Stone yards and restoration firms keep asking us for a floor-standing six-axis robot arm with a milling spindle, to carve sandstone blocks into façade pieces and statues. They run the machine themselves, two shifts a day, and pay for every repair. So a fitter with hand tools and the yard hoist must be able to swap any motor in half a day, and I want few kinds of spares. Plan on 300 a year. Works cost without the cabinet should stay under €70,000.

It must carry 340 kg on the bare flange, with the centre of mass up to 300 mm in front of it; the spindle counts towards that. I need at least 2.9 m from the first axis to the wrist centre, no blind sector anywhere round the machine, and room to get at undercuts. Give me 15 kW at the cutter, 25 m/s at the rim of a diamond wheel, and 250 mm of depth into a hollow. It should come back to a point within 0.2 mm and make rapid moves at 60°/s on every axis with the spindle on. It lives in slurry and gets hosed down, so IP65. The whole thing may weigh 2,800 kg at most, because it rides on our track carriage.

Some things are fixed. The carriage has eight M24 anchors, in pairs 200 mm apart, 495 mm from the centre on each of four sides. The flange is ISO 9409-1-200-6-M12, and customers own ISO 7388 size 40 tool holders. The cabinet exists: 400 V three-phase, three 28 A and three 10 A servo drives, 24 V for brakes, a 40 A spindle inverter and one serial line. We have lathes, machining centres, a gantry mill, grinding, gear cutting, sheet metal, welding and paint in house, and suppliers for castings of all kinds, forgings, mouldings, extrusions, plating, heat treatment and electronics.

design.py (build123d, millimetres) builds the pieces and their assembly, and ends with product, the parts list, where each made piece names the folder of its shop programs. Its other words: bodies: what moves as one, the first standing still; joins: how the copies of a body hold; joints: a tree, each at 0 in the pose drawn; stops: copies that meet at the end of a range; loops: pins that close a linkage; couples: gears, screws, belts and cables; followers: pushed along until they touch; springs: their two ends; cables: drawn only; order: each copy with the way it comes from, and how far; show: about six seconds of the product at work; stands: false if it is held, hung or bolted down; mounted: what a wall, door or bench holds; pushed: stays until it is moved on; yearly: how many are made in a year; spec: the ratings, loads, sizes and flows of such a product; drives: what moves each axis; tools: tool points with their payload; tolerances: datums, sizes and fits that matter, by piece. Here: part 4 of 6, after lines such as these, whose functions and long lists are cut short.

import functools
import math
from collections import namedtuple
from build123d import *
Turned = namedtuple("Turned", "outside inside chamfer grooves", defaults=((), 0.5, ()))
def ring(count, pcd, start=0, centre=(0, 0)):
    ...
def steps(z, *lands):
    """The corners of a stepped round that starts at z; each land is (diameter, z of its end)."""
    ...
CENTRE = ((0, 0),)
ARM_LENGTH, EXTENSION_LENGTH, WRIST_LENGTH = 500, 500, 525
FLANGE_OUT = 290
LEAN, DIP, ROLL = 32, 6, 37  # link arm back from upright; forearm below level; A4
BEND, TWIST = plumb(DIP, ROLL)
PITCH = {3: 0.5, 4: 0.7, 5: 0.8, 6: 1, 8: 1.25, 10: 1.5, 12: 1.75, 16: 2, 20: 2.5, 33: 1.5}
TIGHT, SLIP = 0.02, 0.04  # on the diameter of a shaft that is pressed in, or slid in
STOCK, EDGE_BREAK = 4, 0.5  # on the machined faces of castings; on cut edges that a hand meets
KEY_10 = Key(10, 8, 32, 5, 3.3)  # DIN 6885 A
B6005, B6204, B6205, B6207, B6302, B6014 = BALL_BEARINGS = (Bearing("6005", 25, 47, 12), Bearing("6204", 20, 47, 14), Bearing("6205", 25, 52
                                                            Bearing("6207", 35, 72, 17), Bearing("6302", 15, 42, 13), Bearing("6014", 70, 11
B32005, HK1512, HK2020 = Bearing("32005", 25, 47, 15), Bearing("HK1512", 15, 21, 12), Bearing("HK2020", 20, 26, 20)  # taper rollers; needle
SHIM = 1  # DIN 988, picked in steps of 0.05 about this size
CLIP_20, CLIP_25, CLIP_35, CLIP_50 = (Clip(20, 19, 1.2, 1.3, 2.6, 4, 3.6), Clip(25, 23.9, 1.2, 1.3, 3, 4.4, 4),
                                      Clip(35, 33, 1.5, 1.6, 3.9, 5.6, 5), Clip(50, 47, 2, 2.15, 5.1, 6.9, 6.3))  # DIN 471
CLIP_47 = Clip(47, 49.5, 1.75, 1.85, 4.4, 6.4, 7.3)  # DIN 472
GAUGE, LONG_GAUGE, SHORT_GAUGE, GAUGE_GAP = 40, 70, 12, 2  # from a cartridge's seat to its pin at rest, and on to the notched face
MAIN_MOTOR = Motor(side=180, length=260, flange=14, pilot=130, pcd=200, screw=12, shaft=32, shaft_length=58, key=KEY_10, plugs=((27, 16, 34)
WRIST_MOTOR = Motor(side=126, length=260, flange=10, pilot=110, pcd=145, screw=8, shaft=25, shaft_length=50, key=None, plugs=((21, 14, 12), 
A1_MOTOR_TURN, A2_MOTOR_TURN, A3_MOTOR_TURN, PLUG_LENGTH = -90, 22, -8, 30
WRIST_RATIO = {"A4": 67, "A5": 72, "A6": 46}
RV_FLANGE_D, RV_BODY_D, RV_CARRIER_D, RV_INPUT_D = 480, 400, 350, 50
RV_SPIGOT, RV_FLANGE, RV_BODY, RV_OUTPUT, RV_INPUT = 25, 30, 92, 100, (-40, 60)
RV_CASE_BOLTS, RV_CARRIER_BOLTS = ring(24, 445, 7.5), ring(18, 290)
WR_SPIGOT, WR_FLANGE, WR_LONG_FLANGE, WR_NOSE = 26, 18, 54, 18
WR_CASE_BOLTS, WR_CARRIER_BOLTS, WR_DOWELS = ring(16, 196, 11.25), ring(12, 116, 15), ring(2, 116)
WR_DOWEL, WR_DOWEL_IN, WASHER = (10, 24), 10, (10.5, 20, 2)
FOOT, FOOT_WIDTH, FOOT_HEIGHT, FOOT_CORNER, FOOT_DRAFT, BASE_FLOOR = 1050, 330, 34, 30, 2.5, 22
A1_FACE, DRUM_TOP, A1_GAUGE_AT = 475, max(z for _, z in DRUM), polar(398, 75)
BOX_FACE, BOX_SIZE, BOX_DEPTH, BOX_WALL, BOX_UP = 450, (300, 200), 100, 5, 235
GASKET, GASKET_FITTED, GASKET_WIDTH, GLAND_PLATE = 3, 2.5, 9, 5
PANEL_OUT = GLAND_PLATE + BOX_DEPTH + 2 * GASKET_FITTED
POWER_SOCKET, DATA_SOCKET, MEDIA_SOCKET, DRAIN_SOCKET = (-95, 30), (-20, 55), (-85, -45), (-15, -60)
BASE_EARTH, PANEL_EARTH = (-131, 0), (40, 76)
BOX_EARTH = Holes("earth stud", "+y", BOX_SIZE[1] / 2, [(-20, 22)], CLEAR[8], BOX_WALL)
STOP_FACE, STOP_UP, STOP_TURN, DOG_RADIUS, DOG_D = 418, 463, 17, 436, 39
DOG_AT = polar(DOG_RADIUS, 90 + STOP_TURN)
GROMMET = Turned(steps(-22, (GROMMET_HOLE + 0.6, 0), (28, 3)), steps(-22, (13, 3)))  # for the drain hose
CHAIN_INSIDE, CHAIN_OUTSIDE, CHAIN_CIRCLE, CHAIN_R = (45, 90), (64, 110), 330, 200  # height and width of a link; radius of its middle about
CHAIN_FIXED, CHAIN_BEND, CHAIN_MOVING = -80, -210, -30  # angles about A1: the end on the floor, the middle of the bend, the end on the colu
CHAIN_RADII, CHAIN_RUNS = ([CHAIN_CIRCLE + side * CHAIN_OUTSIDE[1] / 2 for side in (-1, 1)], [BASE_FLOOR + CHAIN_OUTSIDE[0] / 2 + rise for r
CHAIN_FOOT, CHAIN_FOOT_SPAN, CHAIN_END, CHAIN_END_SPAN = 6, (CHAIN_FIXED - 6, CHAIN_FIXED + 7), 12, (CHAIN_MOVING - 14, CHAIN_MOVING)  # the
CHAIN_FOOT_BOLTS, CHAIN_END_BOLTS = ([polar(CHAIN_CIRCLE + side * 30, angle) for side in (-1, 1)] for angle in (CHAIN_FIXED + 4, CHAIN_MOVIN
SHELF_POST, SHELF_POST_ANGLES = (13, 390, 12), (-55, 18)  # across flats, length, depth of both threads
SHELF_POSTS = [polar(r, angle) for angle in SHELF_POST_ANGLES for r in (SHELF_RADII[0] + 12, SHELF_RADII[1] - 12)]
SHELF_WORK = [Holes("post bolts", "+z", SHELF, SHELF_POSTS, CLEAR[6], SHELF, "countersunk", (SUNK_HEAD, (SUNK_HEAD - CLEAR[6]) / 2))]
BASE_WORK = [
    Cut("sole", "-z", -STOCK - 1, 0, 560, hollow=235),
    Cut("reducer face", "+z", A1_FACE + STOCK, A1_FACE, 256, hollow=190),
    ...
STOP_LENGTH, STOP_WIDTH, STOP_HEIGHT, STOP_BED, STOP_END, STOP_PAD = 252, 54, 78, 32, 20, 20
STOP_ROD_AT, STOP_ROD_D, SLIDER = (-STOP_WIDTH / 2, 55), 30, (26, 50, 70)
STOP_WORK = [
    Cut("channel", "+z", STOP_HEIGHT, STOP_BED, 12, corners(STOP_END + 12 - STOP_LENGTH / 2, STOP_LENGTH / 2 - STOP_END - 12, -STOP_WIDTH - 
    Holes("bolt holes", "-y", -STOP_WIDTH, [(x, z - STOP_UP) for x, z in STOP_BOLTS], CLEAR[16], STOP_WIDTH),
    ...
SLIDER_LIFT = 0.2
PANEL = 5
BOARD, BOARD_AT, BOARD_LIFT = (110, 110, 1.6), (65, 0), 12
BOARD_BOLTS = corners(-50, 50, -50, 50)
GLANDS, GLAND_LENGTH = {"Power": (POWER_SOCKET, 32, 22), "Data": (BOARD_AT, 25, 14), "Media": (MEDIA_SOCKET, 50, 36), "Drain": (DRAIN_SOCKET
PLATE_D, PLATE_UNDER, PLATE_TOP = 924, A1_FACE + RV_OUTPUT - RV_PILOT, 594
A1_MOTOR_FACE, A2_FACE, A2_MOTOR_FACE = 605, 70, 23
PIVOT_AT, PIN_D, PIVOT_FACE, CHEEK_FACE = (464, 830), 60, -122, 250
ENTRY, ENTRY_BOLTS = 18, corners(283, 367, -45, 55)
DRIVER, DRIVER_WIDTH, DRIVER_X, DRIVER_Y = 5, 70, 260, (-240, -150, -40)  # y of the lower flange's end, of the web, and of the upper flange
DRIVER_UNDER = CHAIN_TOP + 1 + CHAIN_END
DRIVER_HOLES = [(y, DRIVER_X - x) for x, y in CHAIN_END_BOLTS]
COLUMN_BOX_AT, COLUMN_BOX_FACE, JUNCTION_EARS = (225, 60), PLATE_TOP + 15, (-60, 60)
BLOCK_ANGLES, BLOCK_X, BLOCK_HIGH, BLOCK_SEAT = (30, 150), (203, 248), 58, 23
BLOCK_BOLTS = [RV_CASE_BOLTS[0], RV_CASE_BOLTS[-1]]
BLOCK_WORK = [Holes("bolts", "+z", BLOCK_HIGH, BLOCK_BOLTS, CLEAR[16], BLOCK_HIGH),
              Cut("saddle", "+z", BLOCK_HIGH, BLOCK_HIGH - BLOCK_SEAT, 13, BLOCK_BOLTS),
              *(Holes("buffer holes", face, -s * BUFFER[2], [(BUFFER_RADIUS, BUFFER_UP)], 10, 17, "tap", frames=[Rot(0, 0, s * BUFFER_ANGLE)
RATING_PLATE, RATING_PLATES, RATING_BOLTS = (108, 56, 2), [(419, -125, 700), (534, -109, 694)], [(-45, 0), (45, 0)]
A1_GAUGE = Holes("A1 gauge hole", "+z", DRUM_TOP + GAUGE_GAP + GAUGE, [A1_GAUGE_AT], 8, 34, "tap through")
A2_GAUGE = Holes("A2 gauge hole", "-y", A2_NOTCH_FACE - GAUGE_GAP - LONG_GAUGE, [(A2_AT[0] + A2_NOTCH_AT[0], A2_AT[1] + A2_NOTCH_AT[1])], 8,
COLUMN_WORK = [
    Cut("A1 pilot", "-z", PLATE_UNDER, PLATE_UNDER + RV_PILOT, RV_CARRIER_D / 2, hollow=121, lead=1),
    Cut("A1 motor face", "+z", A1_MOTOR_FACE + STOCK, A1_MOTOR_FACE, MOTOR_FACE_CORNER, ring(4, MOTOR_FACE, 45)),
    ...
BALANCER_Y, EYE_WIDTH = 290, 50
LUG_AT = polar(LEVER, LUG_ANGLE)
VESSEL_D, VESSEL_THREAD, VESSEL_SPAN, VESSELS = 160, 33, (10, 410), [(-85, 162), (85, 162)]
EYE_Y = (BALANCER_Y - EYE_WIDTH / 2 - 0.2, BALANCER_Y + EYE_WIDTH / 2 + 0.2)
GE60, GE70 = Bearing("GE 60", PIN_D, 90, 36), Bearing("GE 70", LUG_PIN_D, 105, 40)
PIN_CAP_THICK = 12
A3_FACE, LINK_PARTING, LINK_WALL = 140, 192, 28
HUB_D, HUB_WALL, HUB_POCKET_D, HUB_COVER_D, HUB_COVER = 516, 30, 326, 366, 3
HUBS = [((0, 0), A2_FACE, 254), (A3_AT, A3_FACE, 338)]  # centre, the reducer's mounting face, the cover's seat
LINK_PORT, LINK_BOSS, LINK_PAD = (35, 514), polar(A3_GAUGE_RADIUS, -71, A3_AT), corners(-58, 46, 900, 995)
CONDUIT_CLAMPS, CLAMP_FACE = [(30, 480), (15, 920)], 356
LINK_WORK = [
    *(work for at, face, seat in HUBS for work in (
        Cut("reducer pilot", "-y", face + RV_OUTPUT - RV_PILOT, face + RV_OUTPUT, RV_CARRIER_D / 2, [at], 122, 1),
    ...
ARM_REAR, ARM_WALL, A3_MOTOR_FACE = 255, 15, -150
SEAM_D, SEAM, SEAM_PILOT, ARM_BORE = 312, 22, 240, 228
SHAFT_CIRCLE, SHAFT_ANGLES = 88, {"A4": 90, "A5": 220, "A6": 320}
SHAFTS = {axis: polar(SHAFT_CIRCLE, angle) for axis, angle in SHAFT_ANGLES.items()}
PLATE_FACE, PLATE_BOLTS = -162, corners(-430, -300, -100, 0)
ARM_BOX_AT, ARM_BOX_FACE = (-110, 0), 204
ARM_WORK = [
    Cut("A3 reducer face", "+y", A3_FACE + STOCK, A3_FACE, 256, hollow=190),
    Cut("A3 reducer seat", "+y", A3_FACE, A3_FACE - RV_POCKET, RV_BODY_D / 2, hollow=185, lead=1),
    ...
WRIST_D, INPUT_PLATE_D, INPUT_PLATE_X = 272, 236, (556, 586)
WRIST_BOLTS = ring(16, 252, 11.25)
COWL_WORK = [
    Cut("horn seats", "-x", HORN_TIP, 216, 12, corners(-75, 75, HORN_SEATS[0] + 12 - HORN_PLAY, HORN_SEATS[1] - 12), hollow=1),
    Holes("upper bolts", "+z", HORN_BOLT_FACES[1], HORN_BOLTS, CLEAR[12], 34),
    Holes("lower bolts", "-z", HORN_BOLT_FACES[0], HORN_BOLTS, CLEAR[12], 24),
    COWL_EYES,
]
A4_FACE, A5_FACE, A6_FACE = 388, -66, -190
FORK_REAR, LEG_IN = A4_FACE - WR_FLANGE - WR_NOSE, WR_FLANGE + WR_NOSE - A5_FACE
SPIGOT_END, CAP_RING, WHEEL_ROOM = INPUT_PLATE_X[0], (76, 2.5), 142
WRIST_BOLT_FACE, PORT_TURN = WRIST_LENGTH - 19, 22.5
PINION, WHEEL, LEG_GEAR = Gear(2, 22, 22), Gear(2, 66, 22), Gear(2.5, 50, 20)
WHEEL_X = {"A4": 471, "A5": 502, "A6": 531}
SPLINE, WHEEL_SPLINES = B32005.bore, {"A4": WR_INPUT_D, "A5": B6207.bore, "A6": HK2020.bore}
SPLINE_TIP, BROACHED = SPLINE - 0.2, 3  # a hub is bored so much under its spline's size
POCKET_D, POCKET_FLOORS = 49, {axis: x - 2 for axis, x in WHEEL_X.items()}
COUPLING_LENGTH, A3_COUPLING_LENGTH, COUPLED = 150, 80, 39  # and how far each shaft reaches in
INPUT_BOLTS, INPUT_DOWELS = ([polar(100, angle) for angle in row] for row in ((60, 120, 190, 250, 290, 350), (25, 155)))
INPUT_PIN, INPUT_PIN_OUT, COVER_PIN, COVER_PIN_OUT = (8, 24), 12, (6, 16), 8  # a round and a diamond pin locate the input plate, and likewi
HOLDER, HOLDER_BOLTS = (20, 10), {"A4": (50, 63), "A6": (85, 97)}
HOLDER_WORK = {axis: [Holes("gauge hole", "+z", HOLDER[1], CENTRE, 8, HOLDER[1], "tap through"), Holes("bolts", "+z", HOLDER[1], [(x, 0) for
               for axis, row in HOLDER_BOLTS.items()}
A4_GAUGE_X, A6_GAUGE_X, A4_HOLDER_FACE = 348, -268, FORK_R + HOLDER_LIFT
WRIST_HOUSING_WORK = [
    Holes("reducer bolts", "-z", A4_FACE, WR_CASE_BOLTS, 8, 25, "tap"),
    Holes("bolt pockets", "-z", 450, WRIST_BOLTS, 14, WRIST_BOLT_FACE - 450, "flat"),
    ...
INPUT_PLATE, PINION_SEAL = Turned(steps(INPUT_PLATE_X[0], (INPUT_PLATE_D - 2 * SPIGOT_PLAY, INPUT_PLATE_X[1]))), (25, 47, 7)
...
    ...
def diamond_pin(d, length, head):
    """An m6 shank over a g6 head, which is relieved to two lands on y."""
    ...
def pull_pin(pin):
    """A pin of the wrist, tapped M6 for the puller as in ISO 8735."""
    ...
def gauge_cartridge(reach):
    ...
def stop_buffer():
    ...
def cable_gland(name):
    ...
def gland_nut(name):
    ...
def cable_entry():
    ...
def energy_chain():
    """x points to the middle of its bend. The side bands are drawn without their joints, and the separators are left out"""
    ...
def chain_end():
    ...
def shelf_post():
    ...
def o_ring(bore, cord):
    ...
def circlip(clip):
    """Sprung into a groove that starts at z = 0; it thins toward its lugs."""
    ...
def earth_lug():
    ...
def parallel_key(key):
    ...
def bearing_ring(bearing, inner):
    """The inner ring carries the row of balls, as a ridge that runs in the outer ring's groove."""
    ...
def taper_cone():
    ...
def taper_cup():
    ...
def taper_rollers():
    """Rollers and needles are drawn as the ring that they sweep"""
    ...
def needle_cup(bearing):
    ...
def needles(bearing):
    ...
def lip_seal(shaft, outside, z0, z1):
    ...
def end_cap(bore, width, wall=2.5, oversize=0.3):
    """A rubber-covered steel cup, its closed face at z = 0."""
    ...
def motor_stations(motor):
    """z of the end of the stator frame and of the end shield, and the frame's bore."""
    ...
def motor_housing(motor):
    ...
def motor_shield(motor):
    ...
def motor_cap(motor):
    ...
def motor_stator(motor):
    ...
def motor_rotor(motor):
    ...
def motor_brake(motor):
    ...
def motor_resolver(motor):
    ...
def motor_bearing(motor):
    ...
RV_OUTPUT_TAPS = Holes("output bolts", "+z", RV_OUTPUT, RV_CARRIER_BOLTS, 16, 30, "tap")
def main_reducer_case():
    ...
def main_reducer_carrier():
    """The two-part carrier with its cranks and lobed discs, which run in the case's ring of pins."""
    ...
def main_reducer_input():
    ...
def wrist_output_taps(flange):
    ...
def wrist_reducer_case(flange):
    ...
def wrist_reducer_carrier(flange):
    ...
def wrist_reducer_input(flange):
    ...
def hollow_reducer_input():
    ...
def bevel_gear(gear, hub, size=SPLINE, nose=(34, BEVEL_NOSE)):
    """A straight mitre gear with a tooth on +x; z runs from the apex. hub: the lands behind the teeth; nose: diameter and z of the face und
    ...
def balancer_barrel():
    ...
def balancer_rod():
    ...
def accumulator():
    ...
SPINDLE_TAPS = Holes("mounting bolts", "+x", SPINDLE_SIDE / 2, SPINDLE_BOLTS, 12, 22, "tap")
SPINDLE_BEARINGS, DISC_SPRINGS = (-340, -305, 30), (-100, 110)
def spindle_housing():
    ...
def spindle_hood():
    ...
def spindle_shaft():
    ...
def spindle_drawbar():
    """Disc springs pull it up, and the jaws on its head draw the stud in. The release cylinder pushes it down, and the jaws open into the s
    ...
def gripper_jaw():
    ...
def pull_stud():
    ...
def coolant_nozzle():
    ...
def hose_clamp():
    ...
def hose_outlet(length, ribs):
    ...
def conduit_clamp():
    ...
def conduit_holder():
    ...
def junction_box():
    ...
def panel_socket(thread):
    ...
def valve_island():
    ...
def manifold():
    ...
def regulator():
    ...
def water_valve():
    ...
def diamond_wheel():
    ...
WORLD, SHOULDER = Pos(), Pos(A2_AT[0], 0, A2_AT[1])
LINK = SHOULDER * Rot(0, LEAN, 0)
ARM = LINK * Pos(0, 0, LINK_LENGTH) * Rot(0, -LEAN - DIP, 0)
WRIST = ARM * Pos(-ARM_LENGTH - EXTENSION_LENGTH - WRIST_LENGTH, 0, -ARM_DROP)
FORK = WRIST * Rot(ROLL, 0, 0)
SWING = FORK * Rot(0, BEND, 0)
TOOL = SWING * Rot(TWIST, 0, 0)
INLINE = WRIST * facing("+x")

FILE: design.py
FLANGE = TOOL * facing("-x", -FLANGE_OUT, turn=180)
SPINDLE = TOOL * Pos(-FLANGE_OUT - SPINDLE_OUT, 0, 0)
HOSE_END = TOOL * facing("+x", -FLANGE_OUT - ADAPTER / 2, (0, HOSE_UP))
HOSE_BOX = ARM * RETRACTOR
FITTINGS = ARM * facing("-y", PLATE_FACE)
PANEL_AT = facing("+x", BOX_FACE + PANEL_OUT, (0, BOX_UP))
GLAND_PLATE_AT, BOX_AT = facing("+x", BOX_FACE, (0, BOX_UP)), PANEL_AT * Pos(0, 0, -BOX_DEPTH - GASKET_FITTED)
GLAND_AT, GLAND_NUT_AT = ({name: GLAND_PLATE_AT * Pos(*at, z) * Rot(flip, 0, 0) for name, (at, *_) in GLANDS.items()} for z, flip in ((0, 180), (GLAND_PLATE, 0)))

BOARD_PLACE = PANEL_AT * Pos(*BOARD_AT, -BOARD_LIFT) * Rot(180, 0, 0)
STOP_AT = Rot(0, 0, STOP_TURN) * Pos(0, -STOP_FACE, STOP_UP)
SHELF_AT, DRIVER_AT = Pos(0, 0, BASE_FLOOR + SHELF_POST[1]), Pos(DRIVER_X, 0, DRIVER_UNDER) * Rot(0, 0, 90)
JUNCTIONS = [Pos(*COLUMN_BOX_AT, COLUMN_BOX_FACE), ARM * Pos(*ARM_BOX_AT, ARM_BOX_FACE)]
CLAMPS = [LINK * facing("+y", CLAMP_FACE, at) for at in CONDUIT_CLAMPS]

RV_CASES = [facing("+z", A1_FACE), SHOULDER * facing("+y", A2_FACE, turn=-BLOCK_ANGLES[0]), ARM * facing("+y", A3_FACE, turn=-BLOCK_ANGLES[1])]
BLOCKS = [case * Pos(0, 0, RV_FLANGE) for case in RV_CASES[1:]]
RV_CARRIERS = [RV_CASES[0], *(LINK * facing("+y", face, at) for at, face, _ in HUBS)]
MAIN_MOTORS = [facing("-z", A1_MOTOR_FACE, turn=A1_MOTOR_TURN), SHOULDER * facing("+y", A2_MOTOR_FACE, turn=A2_MOTOR_TURN), ARM * facing("+y", A3_MOTOR_FACE, turn=A3_MOTOR_TURN)]
RV_INPUTS = [motor * Pos(0, 0, gap) for motor, gap in zip(MAIN_MOTORS, (A2_FACE - A2_MOTOR_FACE, A2_FACE - A2_MOTOR_FACE, A3_FACE - A3_MOTOR_FACE))]
A3_SHAFT_AT = MAIN_MOTORS[2] * Pos(0, 0, A3_SHAFT_START - A3_MOTOR_FACE)
A3_COUPLING_AT = A3_SHAFT_AT * Pos(0, 0, COUPLED - A3_COUPLING_LENGTH)

PIVOT, LUG = spot("y", BALANCER_Y, PIVOT_AT), (LINK * facing("+y", BALANCER_Y, LUG_AT)).position
BALANCER, BALANCER_EYE = (Plane(end, (0, -1, 0), LUG - PIVOT).location for end in (PIVOT, LUG))
PINS = [facing("+y", 0, PIVOT_AT), LINK * facing("+y", 0, LUG_AT)]
PIN_CAPS = [facing("-y", PIVOT_FACE, PIVOT_AT), *(pin * Pos(0, 0, EYE_Y[1]) for pin in PINS)]

# Each gear is turned so that its teeth fall in the gaps of its mate; its shaft line turns with it.
WHEEL_TURNS = {"A4": 0, "A5": ROLL, "A6": ROLL + 180}
TUBE_AT, ROD_AT = (INLINE * Rot(0, 0, WHEEL_TURNS[axis]) for axis in ("A5", "A6"))
LINES = [INLINE * Pos(*SHAFTS[axis]) * Rot(0, 0, angle + (angle - WHEEL_TURNS[axis]) * WHEEL.teeth / PINION.teeth + 180 + 180 / PINION.teeth) for axis, angle in SHAFT_ANGLES.items()]
WRIST_MOTORS = [WRIST * facing("-x", MOTOR_X, at, turn) for at, turn in zip(SHAFTS.values(), (180, -90, -90))]
COUPLINGS = [line * Pos(0, 0, z) * Rot(flip, 0, 0) for z, flip in zip(COUPLING_X, (0, 180)) for line in LINES]
WR_CASES = [WRIST * facing("-x", A4_FACE), SWING * facing("-y", A5_FACE), SWING * facing("-x", A6_FACE)]
WR_CARRIERS = [FORK * facing("-x", A4_FACE), FORK * facing("-y", A5_FACE), TOOL * facing("-x", A6_FACE)]
A5_STUB, A6_STUB, A6_CROSS, A5_INPUT, A6_INPUT = (FORK * facing("-y", 0, (APEX, 0)), FORK * facing("+y", 0, (APEX, 0)), FORK * facing("+y"),
                                                  FORK * facing("-y"), SWING * facing("-x"))
STUBS = [A5_STUB, A6_STUB, A6_CROSS]
LEG_GEARS, CARTRIDGES, BEVEL_SHAFTS = ([*STUBS, last] for last in (A5_INPUT, A6_INPUT, A6_INPUT * Rot(0, 0, BEND)))
IDLER_PINS = [FORK * facing(face, 0, (IDLER_X, 0)) for face in ("-y", "+y")]
IDLERS = [pin * Rot(0, 0, 180 / LEG_GEAR.teeth) for pin in IDLER_PINS]
FRONT_COVER_AT = FORK * facing("-x", FORK_FRONT)
LEG_COVERS = [FORK * facing("-y", -LEG_OUT), FORK * facing("+y", LEG_OUT)]
AT_32005 = [place * Pos(0, 0, z) * Rot(flip, 0, 0) for place in CARTRIDGES for z, flip in ((SLEEVE_END, 0), (SLEEVE_TOP, 180))]  # back to back
AT_HK1512 = [line * Pos(0, 0, floor - HK1512.width) for line, floor in zip(LINES, POCKET_FLOORS.values())]
AT_6205 = [line * Pos(0, 0, INPUT_PLATE_X[0]) for line in LINES]
AT_6204 = [place * Pos(0, 0, GEAR_Z[0]) for place in IDLERS]
AT_6302 = [INLINE * Pos(0, 0, INPUT_PLATE_X[0]), A5_INPUT * Pos(0, 0, LEG_OUT)]
AT_6005, AT_6207, AT_6014 = A5_INPUT * Pos(0, 0, LEG_FLOOR - B6005.width), INLINE * Pos(0, 0, FORK_REAR - B6207.width), A6_CROSS * Pos(0, 0, TRUNNION_Y)
HOLDERS = {"A4": WRIST * facing("+y", A4_HOLDER_FACE, (A4_GAUGE_X, 0)), "A6": SWING * facing("+y", A6_HOLDER_FACE, (A6_GAUGE_X, 0))}
GRIPPER = [SPINDLE * Pos(0, 0, TAPER_END) * Rot(0, 0, angle) for angle in JAWS]


def each(shape, places):
    return [place * shape for place in places]


def over(frame, work, name, lift=0):
    """The places `lift` above all holes of that name."""
    return [frame * mouth * Pos(0, 0, lift) for holes in work if holes.name == name for mouth in mouths(holes)]


def seated(frame, work, name):
    """The places on the spot faces of all holes of that name."""
    return [place for holes in work if holes.name == name for place in over(frame, [holes], name, -holes.seat[1] if holes.seat else 0)]


def pin_pair(frame, work, name, out):
    """The places of a diamond pin and a round one whose heads stand `out` of two holes."""
    a, b = (Plane(place) for place in over(frame, work, name, out))
    return [Plane(at.origin, b.origin - a.origin, -at.z_dir).location for at in (a, b)]


def pattern(frames, spots, z, flip=0):
    return [frame * Pos(*uv, z) * Rot(flip, 0, 0) for frame in frames for uv in spots]


def in_keyseats(frames, work):
    return [frame * facing("+x", seat.floor, (0, (seat.core[0][1] + seat.core[1][1]) / 2), 90) for frame in frames for seat in work]


def motor_bearings(motor, places):
    return [place * Pos(0, 0, z) for place in places for z in (-4, motor_stations(motor)[0])]


EARTH, DRAINS = over(WORLD, BASE_WORK, "earth bolt", GLAND_PLATE)[0] * Rot(0, 0, 90), over(WORLD, BASE_WORK, "oil drains")
EARTH_STUDS = [place * Rot(0, 180, 0) for place in (over(BOX_AT, [BOX_EARTH], "earth stud", -BOX_WALL)[0], PANEL_AT * Pos(*PANEL_EARTH))]
GREASE_PORTS = [place for frame, work in ((INLINE, WRIST_HOUSING_WORK), (FRONT_COVER_AT, FRONT_COVER_WORK), *zip(LEG_COVERS, (NEAR_COVER_WORK, FAR_COVER_WORK)), (SWING, SWING_WORK))
                for place in seated(frame, work, "grease ports")]
WRIST_BUFFERS = over(FORK, BUFFER_SEAT_WORK, "buffer holes")
CONDUIT_END = over(ARM, BRACKET_WORK, "holder bolt")[0]
SPINDLE_PINS = pin_pair(FLANGE, ADAPTER_WORK, "spindle dowels", SPINDLE_PIN_OUT)
INPUT_PINS, COVER_PINS = pin_pair(INLINE, WRIST_HOUSING_WORK, "plate dowels", INPUT_PIN_OUT), pin_pair(FORK, FORK_WORK, "cover dowels", COVER_PIN_OUT)
FORK_PINS, LEG_PINS = (pattern([carrier], WR_DOWELS, WR_FLANGE + WR_NOSE - WR_DOWEL_IN) for carrier in WR_CARRIERS[:2])

if __name__ == "__main__":
    small_bevel, set_screw, screw_plug = bevel_gear(SMALL_BEVEL, [(40, 62), (35, BEVEL_END)]), grub(6, 8), round_part((4, -10), (4, 0), (7, 0), (7, 4))
    assembly = Compound(children=[
        WORLD * make_base(),  # Base-1
        STOP_AT * make_stop_bracket(),  # Stop bracket-1
        STOP_AT * Pos(0, STOP_ROD_AT[0], STOP_BED + SLIDER_LIFT) * make_stop_slider(),  # Stop slider-1
        STOP_AT * facing("+x", -STOP_LENGTH / 2, STOP_ROD_AT) * turned_piece(Turned(steps(0, (STOP_ROD_D - 0.1, STOP_LENGTH)))),  # Stop rod-1
        *each(set_screw, over(STOP_AT, STOP_WORK, "set screw", -0.05)),  # Stop set screw
        *each(make_stop_pad(), [STOP_AT * facing(face, s * (STOP_LENGTH / 2 - STOP_END), STOP_ROD_AT) for face, s in (("+x", -1), ("-x", 1))]),  # Stop pad
        *each(screw(16, 80), over(STOP_AT, STOP_WORK, "bolt holes")),  # Stop screw
        *each(dowel(16, 50), over(WORLD, BASE_WORK, "stop dowels", -25)),  # Stop dowel
        Pos(*DOG_AT, PLATE_UNDER) * make_stop_dog(),  # Stop dog-1
        GLAND_PLATE_AT * make_gland_plate(),  # Gland plate-1
        GLAND_AT["Power"] * cable_gland("Power"),  # Power gland-1
        GLAND_NUT_AT["Power"] * gland_nut("Power"),  # Power gland nut-1
        GLAND_AT["Data"] * cable_gland("Data"),  # Data gland-1
        GLAND_NUT_AT["Data"] * gland_nut("Data"),  # Data gland nut-1
        GLAND_AT["Media"] * cable_gland("Media"),  # Media gland-1
        GLAND_NUT_AT["Media"] * gland_nut("Media"),  # Media gland nut-1
        GLAND_AT["Drain"] * cable_gland("Drain"),  # Drain gland-1
        GLAND_NUT_AT["Drain"] * gland_nut("Drain"),  # Drain gland nut-1
        BOX_AT * make_connector_box(),  # Connector box-1
        *each(make_box_gasket(), [PANEL_AT * Pos(0, 0, (GASKET_FITTED - GASKET) / 2 - z) for z in (PANEL_OUT - GLAND_PLATE, GASKET_FITTED)]),  # Box gasket
        *each(earth_lug(), [EARTH, *EARTH_STUDS]),  # Earth lug
        *each(screw(8, 20), [EARTH * Pos(0, 0, 2), *pattern(EARTH_STUDS, CENTRE, -PANEL, 180)]),  # Earth screw
        *each(lock_nut(), pattern(EARTH_STUDS, CENTRE, 2)),  # Earth nut
        DRAINS[1] * round_part((4, -10), (4, 0), (8, 0), (8, 7), (5, 7), (5, 25)),  # Drain nipple-1
        over(WORLD, BASE_WORK, "drain hose way")[0] * turned_piece(GROMMET),  # Hose grommet-1
        PANEL_AT * Pos(*DRAIN_SOCKET, PANEL) * panel_socket(16),  # Drain coupling-1
        PANEL_AT * Pos(*DRAIN_SOCKET, -5) * hexagon(22, 5, 16),  # Drain coupling nut-1
        PANEL_AT * make_connector_panel(),  # Connector panel-1
        *each(screw(8, 130), over(WORLD, BASE_WORK, "box bolts", PANEL_OUT + PANEL)),  # Panel screw
        *each(panel_socket(50), pattern([PANEL_AT], [POWER_SOCKET, MEDIA_SOCKET], PANEL)),  # Large socket
        *each(hexagon(60, 7, 50), pattern([PANEL_AT], [POWER_SOCKET, MEDIA_SOCKET], -7)),  # Large socket nut
        PANEL_AT * Pos(*DATA_SOCKET, PANEL) * panel_socket(25),  # Data socket-1
        PANEL_AT * Pos(*DATA_SOCKET, -5) * hexagon(30, 5, 25),  # Data socket nut-1
        BOARD_PLACE * make_resolver_board(),  # Resolver board-1
        *each(hexagon(5.5, BOARD_LIFT, 3), pattern([BOARD_PLACE], BOARD_BOLTS, -BOARD_LIFT)),  # Board standoff
        *each(screw(3, 6), pattern([BOARD_PLACE], BOARD_BOLTS, BOARD[2])),  # Board screw
        *each(screw(3, 10), pattern([BOARD_PLACE], BOARD_BOLTS, -BOARD_LIFT - PANEL, 180)),  # Standoff screw
        *each(shelf_post(), pattern([WORLD], SHELF_POSTS, BASE_FLOOR)),  # Shelf post
        SHELF_AT * make_glide_shelf(),  # Glide shelf-1
        *each(sunk_screw(6, 16), over(SHELF_AT, SHELF_WORK, "post bolts")),  # Shelf screw
        Rot(0, 0, CHAIN_BEND) * energy_chain(),  # Energy chain-1
        WORLD * chain_end(),  # Energy chain end-1
        DRIVER_AT * make_chain_driver(),  # Chain driver-1
        *each(screw(6, 16), pattern([WORLD], CHAIN_FOOT_BOLTS, BASE_FLOOR + CHAIN_FOOT) + pattern([DRIVER_AT], DRIVER_HOLES, DRIVER)),  # Chain screw
        *each(screw(6, 30), over(WORLD, COLUMN_WORK, "driver bolts")),  # Driver screw

        *each(main_reducer_case(), RV_CASES),  # Main reducer case
        *each(main_reducer_carrier(), RV_CARRIERS),  # Main reducer carrier
        *each(main_reducer_input(), RV_INPUTS),  # Main reducer input
        *each(sleeve(320 + SLIP, 380, 0, 26), [case * Pos(0, 0, z) for case in RV_CASES for z in (-20, 52)]),  # Main reducer bearing
        *each(lip_seal(RV_CARRIER_D - 3.4, 380, 80, 91), RV_CASES),  # Main reducer seal
        *each(screw(16, 55), pattern(RV_CASES[:1], RV_CASE_BOLTS, RV_FLANGE) + pattern(RV_CASES[1:], RV_CASE_BOLTS[1:-1], RV_FLANGE)),  # Case screw
        *each(make_buffer_block(), BLOCKS),  # Buffer block
        *each(screw(16, 90), pattern(BLOCKS, BLOCK_BOLTS, BLOCK_HIGH - BLOCK_SEAT)),  # Block screw
        *each(screw(16, 55), pattern(RV_CARRIERS, RV_CARRIER_BOLTS, RV_OUTPUT + HUB_WALL)),  # Carrier screw
        *each(motor_housing(MAIN_MOTOR), MAIN_MOTORS),  # Main motor housing
        *each(motor_shield(MAIN_MOTOR), MAIN_MOTORS),  # Main motor shield
        *each(motor_cap(MAIN_MOTOR), MAIN_MOTORS),  # Main motor cap
        *each(motor_stator(MAIN_MOTOR), MAIN_MOTORS),  # Main motor stator
        *each(motor_rotor(MAIN_MOTOR), MAIN_MOTORS),  # Main motor rotor
        *each(motor_brake(MAIN_MOTOR), MAIN_MOTORS),  # Main motor brake
        *each(motor_resolver(MAIN_MOTOR), MAIN_MOTORS),  # Main motor resolver
        *each(motor_bearing(MAIN_MOTOR), motor_bearings(MAIN_MOTOR, MAIN_MOTORS)),  # Main motor bearing
        *each(screw(12, 30), pattern(MAIN_MOTORS, ring(4, MAIN_MOTOR.pcd, 45), -MAIN_MOTOR.flange, 180)),  # Main motor screw

        WORLD * make_column(),  # Column-1
        Pos(0, SLOT_COVER_Y, PLATE_TOP) * make_slot_cover(),  # Slot cover-1
        *each(screw(8, 20), over(WORLD, COLUMN_WORK, "cover bolts", SLOT_COVER)),  # Slot cover screw
        Pos(0, 0, PLATE_TOP) * cable_entry(),  # Cable entry-1
        *each(screw(6, 30), over(WORLD, COLUMN_WORK, "entry bolts", ENTRY)),  # Entry screw
        *each(screw(16, 20), over(WORLD, COLUMN_WORK, "fork pocket bolts")),  # Transport screw
        *each(make_rating_plate(), [facing("-y", y, (x, z)) for x, y, z in RATING_PLATES]),  # Rating plate
        *each(screw(6, 12, True), over(WORLD, COLUMN_WORK, "rating plate bolts", RATING_PLATE[2])),  # Rating plate screw
        *each(junction_box(), JUNCTIONS),  # Junction box
        *each(screw(8, 20), pattern(JUNCTIONS, [(0, v) for v in JUNCTION_EARS], 6)),  # Junction screw
        *each(screw_plug, [DRAINS[0], *over(WORLD, COLUMN_WORK, "oil fillers", -STOCK), *over(LINK, LINK_WORK, "oil drains", -1)]),  # Oil plug
        *each(stop_buffer(), [at for place in BLOCKS for at in over(place, BLOCK_WORK, "buffer holes")]),  # Buffer

        BALANCER * balancer_barrel(),  # Balancer barrel-1
        BALANCER_EYE * balancer_rod(),  # Balancer rod-1
        *each(accumulator(), pattern([BALANCER], VESSELS, 0)),  # Accumulator
        PINS[0] * make_pivot_pin(),  # Pivot pin-1
        PINS[1] * make_lug_pin(),  # Lug pin-1
        PINS[1] * make_eye_spacer(),  # Eye spacer-1
        *each(make_pin_cap(), PIN_CAPS),  # Pin cap
        *each(screw(16, 35), pattern(PIN_CAPS, CENTRE, PIN_CAP_THICK)),  # Pin screw

        LINK * make_link_arm(),  # Link arm-1
        LINK * facing("+y", 180, LINK_PORT) * round_part((19.5, 0), (19.5, 16), (18.5, 20)),  # Core plug-1
        *each(make_hub_cover(), [LINK * facing("+y", seat, at) for at, _, seat in HUBS]),  # Hub cover
        *each(screw(6, 12, True), over(LINK, LINK_WORK, "cover bolts", HUB_COVER)),  # Hub cover screw
        *each(conduit_clamp(), CLAMPS),  # Conduit clamp
        *each(screw(8, 20), over(LINK, LINK_WORK, "clamp bolts", 10)),  # Clamp screw

        ARM * make_arm_housing(),  # Arm housing-1
        *each(screw_plug, over(ARM, ARM_WORK, "plugged holes")),  # Blanking plug
        ARM * facing("+y", 102) * lip_seal(RV_INPUT_D, 72.3, 0, 8),  # A3 input seal-1
        A3_SHAFT_AT * make_a3_shaft(),  # A3 shaft-1
        A3_COUPLING_AT * make_a3_coupling(),  # A3 coupling-1
        *each(parallel_key(KEY_10), in_keyseats([A3_SHAFT_AT], A3_SHAFT_WORK)),  # A3 key
        *each(set_screw, over(A3_COUPLING_AT, A3_COUPLING_WORK, "set screws", -1)),  # Set screw
        INLINE * Pos(0, 0, WRIST_LENGTH) * make_arm_extension(),  # Arm extension-1
        *each(screw(10, 40), over(ARM, ARM_WORK, "extension bolts", SEAM)),  # Extension screw
        ARM * make_cowl(),  # Cowl-1
        *each(screw(12, 45), over(ARM, COWL_WORK, "upper bolts")),  # Upper cowl screw
        *each(screw(12, 45), over(ARM, COWL_WORK, "lower bolts")),  # Lower cowl screw
        *each(motor_housing(WRIST_MOTOR), WRIST_MOTORS),  # Wrist motor housing
        *each(motor_shield(WRIST_MOTOR), WRIST_MOTORS),  # Wrist motor shield
        *each(motor_cap(WRIST_MOTOR), WRIST_MOTORS),  # Wrist motor cap
        *each(motor_stator(WRIST_MOTOR), WRIST_MOTORS),  # Wrist motor stator
        *each(motor_rotor(WRIST_MOTOR), pattern(LINES, CENTRE, MOTOR_X, 180)),  # Wrist motor rotor
        *each(motor_brake(WRIST_MOTOR), WRIST_MOTORS),  # Wrist motor brake
        *each(motor_resolver(WRIST_MOTOR), WRIST_MOTORS),  # Wrist motor resolver
        *each(motor_bearing(WRIST_MOTOR), motor_bearings(WRIST_MOTOR, WRIST_MOTORS)),  # Wrist motor bearing
        *each(screw(8, 25), over(ARM, ARM_WORK, "wrist motor bolts", WRIST_MOTOR.flange)),  # Wrist motor screw
        *each(make_drive_shaft(), pattern(LINES, CENTRE, DRIVE_SHAFT_X)),  # Drive shaft
        *each(make_shaft_coupling(), COUPLINGS),  # Shaft coupling
        *each(set_screw, [coupling * facing("-x", -SPLINE_TIP / 2 - 8, *COUPLING_WORK[0].spots) for coupling in COUPLINGS]),  # Set screw

        INLINE * make_wrist_housing(),  # Wrist housing-1
        *each(screw(8, 35), pattern([INLINE], WRIST_BOLTS, WRIST_BOLT_FACE, 180)),  # Wrist screw
        *each(round_part((4, -10), (4, 0), (14, 0), (14, 10), (23, 10), (23, 14), (10, 19), (7, 24)), over(INLINE, WRIST_HOUSING_WORK, "oil filler", -10)),  # Filler cap
        INLINE * make_input_plate(),  # Input plate-1
        *each(screw(8, 50), pattern([INLINE], INPUT_BOLTS, INPUT_PLATE_X[1])),  # Plate screw
        INPUT_PINS[0] * diamond_pin(*INPUT_PIN, INPUT_PIN_OUT),  # Plate diamond pin-1
        INPUT_PINS[1] * dowel(*INPUT_PIN),  # Plate dowel-1
        *each(lip_seal(PINION_SEAL[0], PINION_SEAL[1] + 0.3, 0, PINION_SEAL[2]), pattern(LINES, CENTRE, INPUT_PLATE_X[1], 180)),  # Pinion seal
        *each(needle_cup(HK1512), AT_HK1512),  # Pinion needle bearing
        *each(needles(HK1512), AT_HK1512),  # Pinion bearing needles
        LINES[0] * make_a4_pinion(),  # A4 pinion-1
        LINES[1] * make_a5_pinion(),  # A5 pinion-1
        LINES[2] * make_a6_pinion(),  # A6 pinion-1
        INLINE * Pos(0, 0, WHEEL_X["A4"]) * make_a4_wheel(),  # A4 wheel-1

        TUBE_AT * Pos(0, 0, WHEEL_X["A5"]) * make_a5_wheel(),  # A5 wheel-1
        ROD_AT * Pos(0, 0, WHEEL_X["A6"]) * make_a6_wheel(),  # A6 wheel-1
        TUBE_AT * make_a5_tube(),  # A5 tube-1
        ROD_AT * make_a6_rod(),  # A6 rod-1
        *each(sleeve(HK2020.bore + SLIP, HK2020.outside, 0, HK2020.width), [INLINE * Pos(0, 0, z) for z in ROD_NEEDLES]),  # Rod needle bearing
        INLINE * turned_piece(THRUST_BUSH),  # Thrust bush-1
        INLINE * Pos(0, 0, ROD_SHOULDER) * sleeve(B6302.bore + 0.1, 26, 0, INPUT_PLATE_X[0] - ROD_SHOULDER),  # Rod shim-1
        INLINE * Pos(0, 0, TUBE_SHIM) * sleeve(B6207.bore + 0.1, 45, 0, SHIM),  # Tube shim-1
        *each(sleeve(SPLINE + 0.1, 35, 0, SHIM), [place * Pos(0, 0, z) for place in CARTRIDGES for z in (BEVEL_END, SLEEVE_TOP)]),  # Shim
        WR_CASES[0] * wrist_reducer_case(WR_FLANGE),  # A4 reducer case-1
        WR_CARRIERS[0] * wrist_reducer_carrier(WR_FLANGE),  # A4 reducer carrier-1
        WR_CASES[0] * hollow_reducer_input(),  # A4 reducer input-1
        WR_CASES[1] * wrist_reducer_case(WR_FLANGE),  # A5 reducer case-1
        WR_CARRIERS[1] * wrist_reducer_carrier(WR_FLANGE),  # A5 reducer carrier-1
        WR_CARRIERS[1] * wrist_reducer_input(WR_FLANGE),  # A5 reducer input-1
        WR_CASES[2] * wrist_reducer_case(WR_LONG_FLANGE),  # A6 reducer case-1
        WR_CARRIERS[2] * wrist_reducer_carrier(WR_LONG_FLANGE),  # A6 reducer carrier-1
        WR_CASES[2] * Rot(0, 0, BEND) * wrist_reducer_input(WR_LONG_FLANGE),  # A6 reducer input-1
        *each(screw(8, 40), pattern(WR_CASES[:2], WR_CASE_BOLTS, WR_FLANGE)),  # Wrist case screw
        *each(screw(8, 70), pattern(WR_CASES[2:], WR_CASE_BOLTS, WR_LONG_FLANGE)),  # A6 case screw
        *each(screw(10, 40), over(FORK, FORK_WORK, "A4 bolt seats", WASHER[2] - 2)),  # Fork screw
        *each(screw(10, 35), over(FORK, FORK_WORK, "A5 reducer bolts", WASHER[2])),  # Leg screw
        *each(sleeve(*WASHER[:2], 0, WASHER[2]), [*over(FORK, FORK_WORK, "A4 bolt seats", -2), *over(FORK, FORK_WORK, "A5 reducer bolts")]),  # Carrier washer
        *each(pull_pin(diamond_pin(*WR_DOWEL, WR_DOWEL_IN)), [FORK_PINS[0], LEG_PINS[0]]),  # Fork diamond pin
        LEG_PINS[1] * pull_pin(dowel(*WR_DOWEL)),  # Leg dowel-1
        FORK * make_fork(),  # Fork-1
        SWING * make_swing_body(),  # Swing body-1
        *each(make_bearing_cartridge(), CARTRIDGES),  # Bearing cartridge
        *each(screw(6, 16), pattern(CARTRIDGES, SLEEVE_BOLTS, SLEEVE_TOP)),  # Cartridge screw
        *each(make_stub_shaft(), STUBS),  # Stub shaft
        A5_INPUT * make_a5_input_shaft(),  # A5 input shaft-1
        BEVEL_SHAFTS[3] * make_a6_input_shaft(),  # A6 input shaft-1
        *each(make_leg_gear(), LEG_GEARS),  # Leg gear
        *each(make_idler_gear(), IDLERS),  # Idler gear
        *each(make_idler_pin(), IDLER_PINS),  # Idler pin
        *each(screw(6, 16), pattern(IDLER_PINS, IDLER_BOLTS, IDLER_FOOT_TOP)),  # Idler screw
        A5_INPUT * make_gear_spacer(),  # Gear spacer-1
        *each(circlip(CLIP_25), [*pattern(LEG_GEARS, CENTRE, GEAR_Z[1]), A6_INPUT * Pos(0, 0, GEAR_HUB)]),  # End circlip
        *each(circlip(CLIP_20), pattern(IDLERS, CENTRE, IDLER_END)),  # Pin circlip
        *each(circlip(CLIP_25), pattern(CARTRIDGES, CENTRE, BEVEL_CLIP)),  # Bevel circlip
        *each(circlip(CLIP_25), [INLINE * Pos(0, 0, z) for z in ROD_CLIPS]),  # Rod circlip
        *each(circlip(CLIP_35), [INLINE * Pos(0, 0, z) for z in TUBE_CLIPS]),  # Tube circlip
        *each(circlip(CLIP_47), pattern(IDLERS, CENTRE, IDLER_CLIP)),  # Idler circlip
        INLINE * Pos(0, 0, WHEEL_X["A4"] + WHEEL.width) * circlip(CLIP_50),  # Wheel circlip-1
        TUBE_AT * Pos(0, 0, APEX) * bevel_gear(LARGE_BEVEL, [(76, 62), (52, 78), (45, TUBE_SHIM - APEX)], B6207.bore, (56, DISH)),  # A5 driving bevel-1
        A5_STUB * bevel_gear(LARGE_BEVEL, [(40, 62), (35, BEVEL_END)]),  # A5 driven bevel-1
        ROD_AT * Pos(0, 0, APEX) * bevel_gear(SMALL_BEVEL, [(40, BEVEL_SPLINE_END)]),  # A6 rod bevel-1
        *each(small_bevel, BEVEL_SHAFTS[1:]),  # A6 bevel
        *each(taper_cone(), AT_32005),  # Bearing 32005 inner
        *each(taper_rollers(), AT_32005),  # Bearing 32005 rollers
        *each(taper_cup(), AT_32005),  # Bearing 32005 outer
        *each(bearing_ring(B6205, True), AT_6205),  # Bearing 6205 inner
        *each(bearing_ring(B6205, False), AT_6205),  # Bearing 6205 outer
        *each(bearing_ring(B6302, True), AT_6302),  # Bearing 6302 inner
        *each(bearing_ring(B6302, False), AT_6302),  # Bearing 6302 outer
        AT_6005 * bearing_ring(B6005, True),  # Bearing 6005 inner-1
        AT_6005 * bearing_ring(B6005, False),  # Bearing 6005 outer-1
        *each(bearing_ring(B6204, True), AT_6204),  # Bearing 6204 inner
        *each(bearing_ring(B6204, False), AT_6204),  # Bearing 6204 outer
        AT_6207 * bearing_ring(B6207, True),  # Bearing 6207 inner-1
        AT_6207 * bearing_ring(B6207, False),  # Bearing 6207 outer-1
        AT_6014 * bearing_ring(B6014, True),  # Bearing 6014 inner-1
        AT_6014 * bearing_ring(B6014, False),  # Bearing 6014 outer-1
        A6_CROSS * Pos(0, 0, SWING_FAR) * Rot(180, 0, 0) * lip_seal(SLEEVE_D - TIGHT, B6014.outside + 0.3, 0, TRUNNION_SEAL - 0.2),  # Trunnion seal-1
        FRONT_COVER_AT * make_fork_front_cover(),  # Fork front cover-1
        *each(screw(6, 16, True), over(FORK, FORK_WORK, "front cover bolts", FRONT_COVER)),  # Front cover screw
        FORK * make_buffer_seat(),  # Buffer seat-1
        *each(screw(8, 25), over(FORK, BUFFER_SEAT_WORK, "bolts", FRONT_COVER)),  # Buffer seat screw
        *each(round_part((4, -12), (4, 0), (WRIST_BUFFER[0] / 2, 0), (WRIST_BUFFER[0] / 2, WRIST_BUFFER[1] - 2), (WRIST_BUFFER[0] / 2 - 2, WRIST_BUFFER[1])), WRIST_BUFFERS),  # Wrist buffer
        *each(screw_plug, GREASE_PORTS),  # Grease plug
        LEG_COVERS[0] * make_near_leg_cover(),  # Near leg cover-1
        LEG_COVERS[1] * make_far_leg_cover(),  # Far leg cover-1
        COVER_PINS[0] * diamond_pin(*COVER_PIN, COVER_PIN_OUT),  # Cover diamond pin-1
        COVER_PINS[1] * dowel(*COVER_PIN),  # Cover dowel-1
        LEG_COVERS[0] * Pos(0, 0, LEG_COVER) * make_a5_cap(),  # A5 cap-1
        LEG_COVERS[0] * Pos(0, 0, LEG_COVER + sum(A5_CAP.grooves[0][2:]) / 2) * o_ring(*CAP_RING),  # Cap O-ring-1
        *each(screw(6, 16), [*pattern(LEG_COVERS, LEG_BOLTS, LEG_COVER - LEG_SCREW_SEAT), *pattern(LEG_COVERS[:1], CAP_BOLTS, LEG_COVER + CAP - LEG_SCREW_SEAT)]),  # Leg cover screw
        *each(gauge_cartridge(GAUGE), [*over(ARM, ARM_WORK, "gauge hole"), *mouths(A1_GAUGE)]),  # Gauge cartridge
        mouths(A2_GAUGE)[0] * gauge_cartridge(LONG_GAUGE),  # Long gauge cartridge-1
        *each(gauge_cartridge(SHORT_GAUGE), [*pattern(HOLDERS.values(), CENTRE, HOLDER[1]), *over(FORK, FORK_WORK, "gauge hole")]),  # Short gauge cartridge
        HOLDERS["A4"] * make_a4_gauge_holder(),  # A4 gauge holder-1
        HOLDERS["A6"] * make_a6_gauge_holder(),  # A6 gauge holder-1
        *each(screw(6, 20), [place for axis, holder in HOLDERS.items() for place in over(holder, HOLDER_WORK[axis], "bolts")]),  # Gauge screw
        FLANGE * Pos(0, 0, -FLANGE_THICK) * make_tool_flange(),  # Tool flange-1
        FLANGE * make_pilot_ring(),  # Pilot ring-1
        *each(screw(10, 25), pattern([FLANGE], WR_CARRIER_BOLTS, -19)),  # Flange screw
        FLANGE * Pos(0, 0, -FLANGE_SEAL_SUNK) * end_cap(FLANGE_BORE, FLANGE_SEAL),  # Flange seal-1

        FLANGE * make_centring_ring(),  # Centring ring-1
        FLANGE * Pos(*FLANGE_DOWEL, -18) * dowel(12, 30),  # Flange dowel-1
        FLANGE * make_spindle_adapter(),  # Spindle adapter-1
        *each(screw(12, 30), over(FLANGE, ADAPTER_WORK, "flange bolts", -13)),  # Adapter screw
        *each(screw(12, 40), over(SPINDLE, [SPINDLE_TAPS], "mounting bolts", ADAPTER)),  # Spindle screw
        SPINDLE_PINS[0] * diamond_pin(*SPINDLE_PIN, SPINDLE_PIN_OUT),  # Spindle diamond pin-1
        SPINDLE_PINS[1] * dowel(*SPINDLE_PIN),  # Spindle dowel-1
        SPINDLE * spindle_housing(),  # Spindle housing-1
        SPINDLE * spindle_hood(),  # Spindle hood-1
        SPINDLE * sleeve(100.5, 156, -235, 0),  # Spindle stator-1
        SPINDLE * spindle_shaft(),  # Spindle rotor-1
        SPINDLE * spindle_drawbar(),  # Spindle drawbar-1
        *each(gripper_jaw(), GRIPPER),  # Gripper jaw
        SPINDLE * sleeve(20.2, 40, *DISC_SPRINGS),  # Disc spring stack-1
        SPINDLE * turned_piece(Turned(steps(172, (160, HOOD_TOP - 6)), steps(172, (14.4, HOOD_TOP - 21), (40, HOOD_TOP - 6)))),  # Release cylinder-1
        SPINDLE * Pos(0, 0, TAPER_END) * pull_stud(),  # Pull stud-1
        *each(sleeve(B6014.bore + SLIP, B6014.outside, 0, B6014.width), [SPINDLE * Pos(0, 0, z) for z in SPINDLE_BEARINGS]),  # Spindle bearing
        SPINDLE * Pos(0, 0, HOOD_TOP) * round_part((20, -19.9), (20, 0), (25, 0), (25, 70), (14, 76), (14, 104)),  # Rotary joint-1
        SPINDLE * Pos(86, -86, SPINDLE_Z[0]) * coolant_nozzle(),  # Coolant nozzle-1
        SPINDLE * Pos(0, 0, GAUGE_LINE) * make_arbor(),  # Arbor-1
        SPINDLE * Pos(0, 0, GAUGE_LINE - ARBOR_LENGTH) * diamond_wheel(),  # Diamond wheel-1

        TOOL * Pos(-FLANGE_OUT - ADAPTER / 2, POST_AT, 0) * make_hose_post(),  # Hose post-1
        *each(dowel(5, 20), over(FLANGE, ADAPTER_WORK, "post pin", -21)),  # Post pin
        HOSE_END * hose_clamp(),  # Hose clamp-1
        *each(grub(6, 12), over(HOSE_END, [HOLDER_TAPS], "set screws")),  # Holder set screw
        ARM * make_retractor_bracket(),  # Retractor bracket-1
        *each(screw(8, 20), [*over(ARM, ARM_WORK, "bracket bolts", BRACKET), *over(ARM, ARM_WORK, "plate bolts", INTERFACE)]),  # Bracket screw
        HOSE_BOX * make_retractor_tray(),  # Retractor tray-1
        *each(screw(8, 20), pattern([HOSE_BOX], TRAY_BOLTS, TRAY)),  # Tray screw
        *each(lock_nut(), pattern([HOSE_BOX], TRAY_BOLTS, -BRACKET, 180)),  # Tray nut
        CONDUIT_END * conduit_holder(),  # Conduit holder-1
        CONDUIT_END * Pos(0, 0, 5) * screw(5, 10),  # Conduit holder screw-1
        HOSE_BOX * Pos(0, 0, TRAY) * make_retractor_wall(),  # Retractor wall-1
        HOSE_BOX * facing("+x", -RETRACTOR_FRONT) * make_retractor_front(),  # Retractor front-1
        HOSE_BOX * facing("+x", 0, (RETRACTOR_R - RAIL[0] / 2, -RAIL[1] / 2)) * make_retractor_rail(),  # Retractor rail-1
        HOSE_BOX * Pos(0, 0, RETRACTOR_HIGH) * make_retractor_lid(),  # Retractor lid-1
        *each(hexagon(13, RETRACTOR_HIGH - TRAY, 6), pattern([HOSE_BOX], LID_BOLTS, TRAY)),  # Lid post
        *each(screw(6, 12, True), [*pattern([HOSE_BOX], LID_BOLTS, 0, 180), *pattern([HOSE_BOX], LID_BOLTS, RETRACTOR_HIGH + SHEET)]),  # Lid screw
        HOSE_BOX * facing("-x", -RETRACTOR_FRONT, HOSE_WAYS[0]) * hose_outlet(40, 1),  # Hose inlet-1
        HOSE_BOX * facing("-x", -RETRACTOR_FRONT, HOSE_WAYS[1]) * hose_outlet(190, 5),  # Hose outlet-1
        *each(sleeve(HOSE_WAY_D, HOSE_WAY_D + 16, 0, 10), [HOSE_BOX * facing("+x", 0, at) for at in HOSE_WAYS]),  # Holder nut
        HOSE_BOX * facing("+x", SPRING_START, HOSE_WAYS[1]) * sleeve(HOSE_D + 10, HOSE_D + 18, 0, SPRING_END - SPRING_START),  # Retractor spring-1
        HOSE_BOX * facing("+x", SPRING_END, HOSE_WAYS[1]) * sleeve(HOSE_D + 1, HOSE_D + 19, 0, 24),  # Spring seat-1
        FITTINGS * make_interface_plate(),  # Interface plate-1
        FITTINGS * Pos(*VALVES_AT, INTERFACE) * valve_island(),  # Valve island-1
        FITTINGS * Pos(*MANIFOLD_AT, INTERFACE) * manifold(),  # Manifold-1
        FITTINGS * Pos(*REGULATOR_AT, INTERFACE) * regulator(),  # Air regulator-1
        FITTINGS * Pos(*WATER_AT, INTERFACE) * water_valve(),  # Water valve-1
        *each(screw(6, 16), pattern([FITTINGS], FITTING_BOLTS, INTERFACE + 8)),  # Fitting screw
    ])


# ================================================================ product
def c(name, *numbers):
    """The names of these copies of a piece."""
    return [f"{name}-{n}" for n in numbers or [1]]


def run(name, count, batch=1):
    """The copies of one of a piece's batches of `count`."""
    return c(name, *range(count * (batch - 1) + 1, count * batch + 1))


def ones(*names):
    return [f"{name}-1" for name in names]


def point(frame, x=0, y=0, z=0):
    return [round(v, 3) for v in (frame * Pos(x, y, z)).position]


def way(frame, x=0, y=0, z=1):
    return [round(v, 7) for v in ((frame * Pos(x, y, z)).position - frame.position).normalized()]


def thread(male, d, z0, z1, pitch=None):
    return {"male": male, "d": d, "pitch": pitch or PITCH[d], "from": [0, 0, z0], "to": [0, 0, z1]}


def tapped(holes):
    return [{"male": False, "d": holes.d, "pitch": PITCH[holes.d], "from": point(mouth), "to": point(mouth, z=-holes.depth)} for mouth in mouths(holes)]


def bought(name, finish, grams, material="steel", **more):
    return {"bought": name, "finish": finish, "grams": grams, "material": material, **more}


IRON, CAST_ALU, ALU, ALU_SHEET = "ductile iron", "aluminium A356", "aluminium 6061-T6", "aluminium 5052-H32"
MILD, C45, ALLOY, CASE_STEEL = "mild steel S235", "steel C45", "alloy steel 42CrMo4", "case-hardening steel 16MnCr5"
ORANGE, SILVER, BLACK, GREY, BRIGHT, DARK = "#dd5f24 paint", "#c2c4c2 paint", "#1b222a paint", "#9d9e9a paint", "bright steel", "blackened steel"
MADE = [
    (IRON, ORANGE, ["Base", "Column", "Link arm"]),
    (CAST_ALU, ORANGE, ["Arm housing", "Arm extension"]),
    ("cast iron", BLACK, ["Cowl"]),
    (CAST_ALU, SILVER, ["Wrist housing", "Fork", "Swing body"]),
    (ALU, SILVER, ["Near leg cover", "Far leg cover", "Buffer seat"]),
    (MILD, SILVER, ["Fork front cover"]),
    (MILD, "zinc steel", ["Gland plate", "A4 gauge holder", "A6 gauge holder"]),
    (ALU, BLACK, ["A5 cap", "Connector box", "Interface plate"]),
    (ALU, GREY, ["Retractor rail"]),
    (ALU, "aluminium", ["Input plate", "Spindle adapter", "Connector panel"]),
    (ALU_SHEET, GREY, ["Retractor tray", "Retractor wall", "Retractor front", "Retractor lid"]),
    (ALU_SHEET, "aluminium", ["Rating plate"]),
    (MILD, ORANGE, ["Hub cover", "Slot cover"]),
    (MILD, BLACK, ["Retractor bracket"]),
    (ALLOY, "zinc steel", ["Stop bracket", "Stop slider", "Stop dog", "Hose post", "Pivot pin", "Lug pin"]),
    (ALLOY, "nickel", ["Tool flange", "Pilot ring", "Arbor"]),
    (C45, DARK, ["Pin cap", "Eye spacer", "Buffer block", "A3 coupling", "Shaft coupling", "Centring ring"]),
    (C45, BRIGHT, ["Bearing cartridge", "Idler pin", "Gear spacer"]),
    (ALLOY, BRIGHT, ["A3 shaft", "Drive shaft", "Stub shaft", "A5 input shaft", "A6 input shaft", "A5 tube"]),
    (CASE_STEEL, BRIGHT, ["A4 pinion", "A5 pinion", "A6 pinion", "A4 wheel", "A5 wheel", "A6 wheel", "Leg gear", "Idler gear", "A6 rod"]),
    ("TPU", "#d8d2bc plastic", ["Stop pad"]),  # 95 Shore A
    ("rubber EPDM", "black rubber", ["Box gasket"]),
    ("FR4", "green plastic", ["Resolver board"]),
    (MILD, "zinc steel", ["Chain driver", "Glide shelf"]),
]
STANDARD_PARTS = {
    "Stop screw": "ISO4762 M16x80", "Stop set screw": "ISO4026 M6x8", "Holder set screw": "ISO4026 M6x12", "Panel screw": "ISO4762 M8x130", "Board screw": "ISO4762 M3x6", "Standoff screw": "ISO4762 M3x10",
    "Case screw": "ISO4762 M16x55", "Block screw": "ISO4762 M16x90", "Earth screw": "ISO4762 M8x20", "Earth nut": "ISO7040 M8", "Conduit holder screw": "ISO4762 M5x10",
    "Carrier screw": "ISO4762 M16x55", "Main motor screw": "ISO4762 M12x30", "Slot cover screw": "ISO4762 M8x20",
    "Transport screw": "ISO4762 M16x20", "Junction screw": "ISO4762 M8x20", "Pin screw": "ISO4762 M16x35", "Hub cover screw": "ISO7380 M6x12",
    "Clamp screw": "ISO4762 M8x20", "Set screw": "ISO4026 M6x8", "Extension screw": "ISO4762 M10x40", "Upper cowl screw": "ISO4762 M12x45",
    "Lower cowl screw": "ISO4762 M12x45", "Wrist motor screw": "ISO4762 M8x25", "Wrist screw": "ISO4762 M8x35", "Wrist case screw": "ISO4762 M8x40",
    "A6 case screw": "ISO4762 M8x70", "Fork screw": "ISO4762 M10x40", "Leg screw": "ISO4762 M10x35", "Cartridge screw": "ISO4762 M6x16", "Idler screw": "ISO4762 M6x16",
    "Front cover screw": "ISO7380 M6x16", "Leg cover screw": "ISO4762 M6x16", "Flange screw": "ISO4762 M10x25", "Adapter screw": "ISO4762 M12x30",
    "Spindle screw": "ISO4762 M12x40", "Bracket screw": "ISO4762 M8x20", "Tray screw": "ISO4762 M8x20", "Tray nut": "ISO7040 M8", "Lid screw": "ISO7380 M6x12",
    "Fitting screw": "ISO4762 M6x16", "Rating plate screw": "ISO7380 M6x12", "Flange dowel": "ISO2338 12x30", "Plate dowel": "ISO2338 8x24", "Post pin": "ISO2338 5x20",
    "Stop dowel": "ISO2338 16x50", "Spindle dowel": "ISO2338 12x30", "Cover dowel": "ISO2338 6x16", "Plate screw": "ISO4762 M8x50", "Entry screw": "ISO4762 M6x30",
    "Buffer seat screw": "ISO4762 M8x25", "Gauge screw": "ISO4762 M6x20", "Carrier washer": "ISO7089 M10", "Cap O-ring": "ORING 76x2.5",
    "Shelf screw": "ISO10642 M6x16", "Chain screw": "ISO4762 M6x16", "Driver screw": "ISO4762 M6x30",
}
MAIN_SERVO = "AC servo motor 180 square, 400 V, 48 N m at standstill (125 peak), 8 kW at 3000 rpm, with 24 V spring brake 70 N m, resolver and temperature sensor"
WRIST_SERVO = "AC servo motor 126 square, 400 V, 15 N m at standstill (45 peak), 4 kW at 3000 rpm, with splined shaft, 24 V spring brake 18 N m, resolver and temperature sensor"
MAIN_REDUCER = "two-stage cycloidal reducer 480 x 125, 225 to 1, 9000 N m (25000 peak), with main bearings for 44000 N m and seal, oil-filled"
BALANCER_UNIT = f"hydropneumatic counterbalance cylinder 100/45 x 420 with spherical eyes {GE60.name} and {GE70.name}, manifold, gauge and rupture disc, 250 bar"
SPINDLE_UNIT = "water-cooled motor spindle 400 V 20 kW 8000 rpm, ISO 40, with sprung drawbar, gripper, air release, rotary joint and coolant nozzle"
RETRACTOR_UNIT = "hose retractor set for 60 hose: bulkhead outlet, return spring (4 wire, 18 coils, 650 free) and split seat"
CHAIN_UNIT = f"rotary energy chain {CHAIN_INSIDE[0]} x {CHAIN_INSIDE[1]} inside, R{CHAIN_R}, {2 * CHAIN_RADII[1]:g} across, 2210 long, self-supporting, with separators and end brackets with tie combs"
MOTOR_PARTS = [("housing", "#17191c paint", 4400, "aluminium"), ("shield", "#8f98a0 paint", 1500, "aluminium"), ("cap", "#66727f paint", 400, "aluminium"),
               ("stator", "copper", 8200, "steel"), ("rotor", BRIGHT, 6000, "steel"), ("brake", DARK, 2100, "steel"), ("resolver", "copper", 350, "steel"),
               ("bearing", BRIGHT, 280, "steel")]

PIECES = {
    **{name: {"folder": name.lower().replace(" ", "_"), "material": material, "finish": finish} for material, finish, names in MADE for name in names},
    **{name: {"bought": size} for name, size in STANDARD_PARTS.items()},
    **{f"Main motor {part}": bought(MAIN_SERVO, finish, round(1.28 * grams), material) for part, finish, grams, material in MOTOR_PARTS},
    **{f"Wrist motor {part}": bought(WRIST_SERVO, finish, round(0.53 * grams), material) for part, finish, grams, material in MOTOR_PARTS},
    "Main reducer case": bought(MAIN_REDUCER, DARK, 30000),
    "Main reducer carrier": bought(MAIN_REDUCER, BRIGHT, 76000, threads=tapped(RV_OUTPUT_TAPS)),
    "Main reducer input": bought(MAIN_REDUCER, BRIGHT, 1250),
    "Main reducer bearing": bought(MAIN_REDUCER, BRIGHT, 5800),
    "Main reducer seal": bought(MAIN_REDUCER, "black rubber", 250, "rubber FKM"),
    **{f"{axis} reducer {part}": bought(f"{kind}cycloidal reducer 214, {WRIST_RATIO[axis]} to 1, 3100 N m to hold, start and stop (6200 in an emergency), with output bearing and seal", "grey steel", grams, **more)
       for axis, kind, flange in (("A4", "hollow-shaft ", WR_FLANGE), ("A5", "", WR_FLANGE), ("A6", "", WR_LONG_FLANGE))
       for part, grams, more in (("case", 1500 + 135 * flange, {}), ("carrier", 5000 + 115 * flange, {"threads": tapped(wrist_output_taps(flange))}), ("input", 950, {}))},
    **{name: bought(f"matched pair of ground straight mitre gears, module {gear.module}, {gear.teeth} teeth, case-hardened, with splined bores", BRIGHT, grams)
       for name, gear, grams in (("A5 driving bevel", LARGE_BEVEL, 850), ("A5 driven bevel", LARGE_BEVEL, 950), ("A6 rod bevel", SMALL_BEVEL, 250), ("A6 bevel", SMALL_BEVEL, 390))},
    **{f"Bearing {b.name} {side}": bought(f"deep groove ball bearing {b.name}-2RS, {b.bore} x {b.outside} x {b.width}", BRIGHT, round((b.outside ** 2 - b.bore ** 2) * b.width / 480))
       for b in BALL_BEARINGS for side in ("inner", "outer")},
    **{f"Bearing 32005 {part}": bought("open taper roller bearing 32005 X, 25 x 47 x 15", BRIGHT, grams) for part, grams in (("inner", 43), ("rollers", 26), ("outer", 41))},
    **{name: bought(f"drawn cup needle roller bearing {b.name}, {b.bore} x {b.outside} x {b.width}", BRIGHT, grams)
       for name, b, grams in (("Pinion needle bearing", HK1512, 6), ("Pinion bearing needles", HK1512, 5), ("Rod needle bearing", HK2020, 24))},
    **{name: bought(f"shim ring DIN 988 {sizes}", BRIGHT, grams) for name, sizes, grams in (("Shim", "25 x 35 x 1", 3.7), ("Tube shim", "35 x 45 x 1", 4.9))},
    "Rod shim": bought("ground spacer washer 15 x 26 x 3", BRIGHT, 8),
    "Thrust bush": bought("flanged bronze bush 22 x 26 x 10, flange 32 x 2", "bronze", 17, "phosphor bronze"),
    "A3 key": bought("parallel key DIN6885 A 10 x 8 x 32, steel C45", BRIGHT, 19, C45),
    "Leg dowel": bought("pull dowel ISO 8735 A 10 x 24, hardened", BRIGHT, 12),
    "Fork diamond pin": bought("diamond locating pin 10 x 24 with puller thread, shank m6, head g6 and 10 long, hardened", BRIGHT, 10),
    **{f"{name} diamond pin": bought(f"diamond locating pin {d} x {length}, shank m6, head g6 and {head} long, hardened", BRIGHT, grams)
       for name, (d, length), head, grams in (("Spindle", SPINDLE_PIN, SPINDLE_PIN_OUT, 22), ("Plate", INPUT_PIN, INPUT_PIN_OUT, 8), ("Cover", COVER_PIN, COVER_PIN_OUT, 3))},
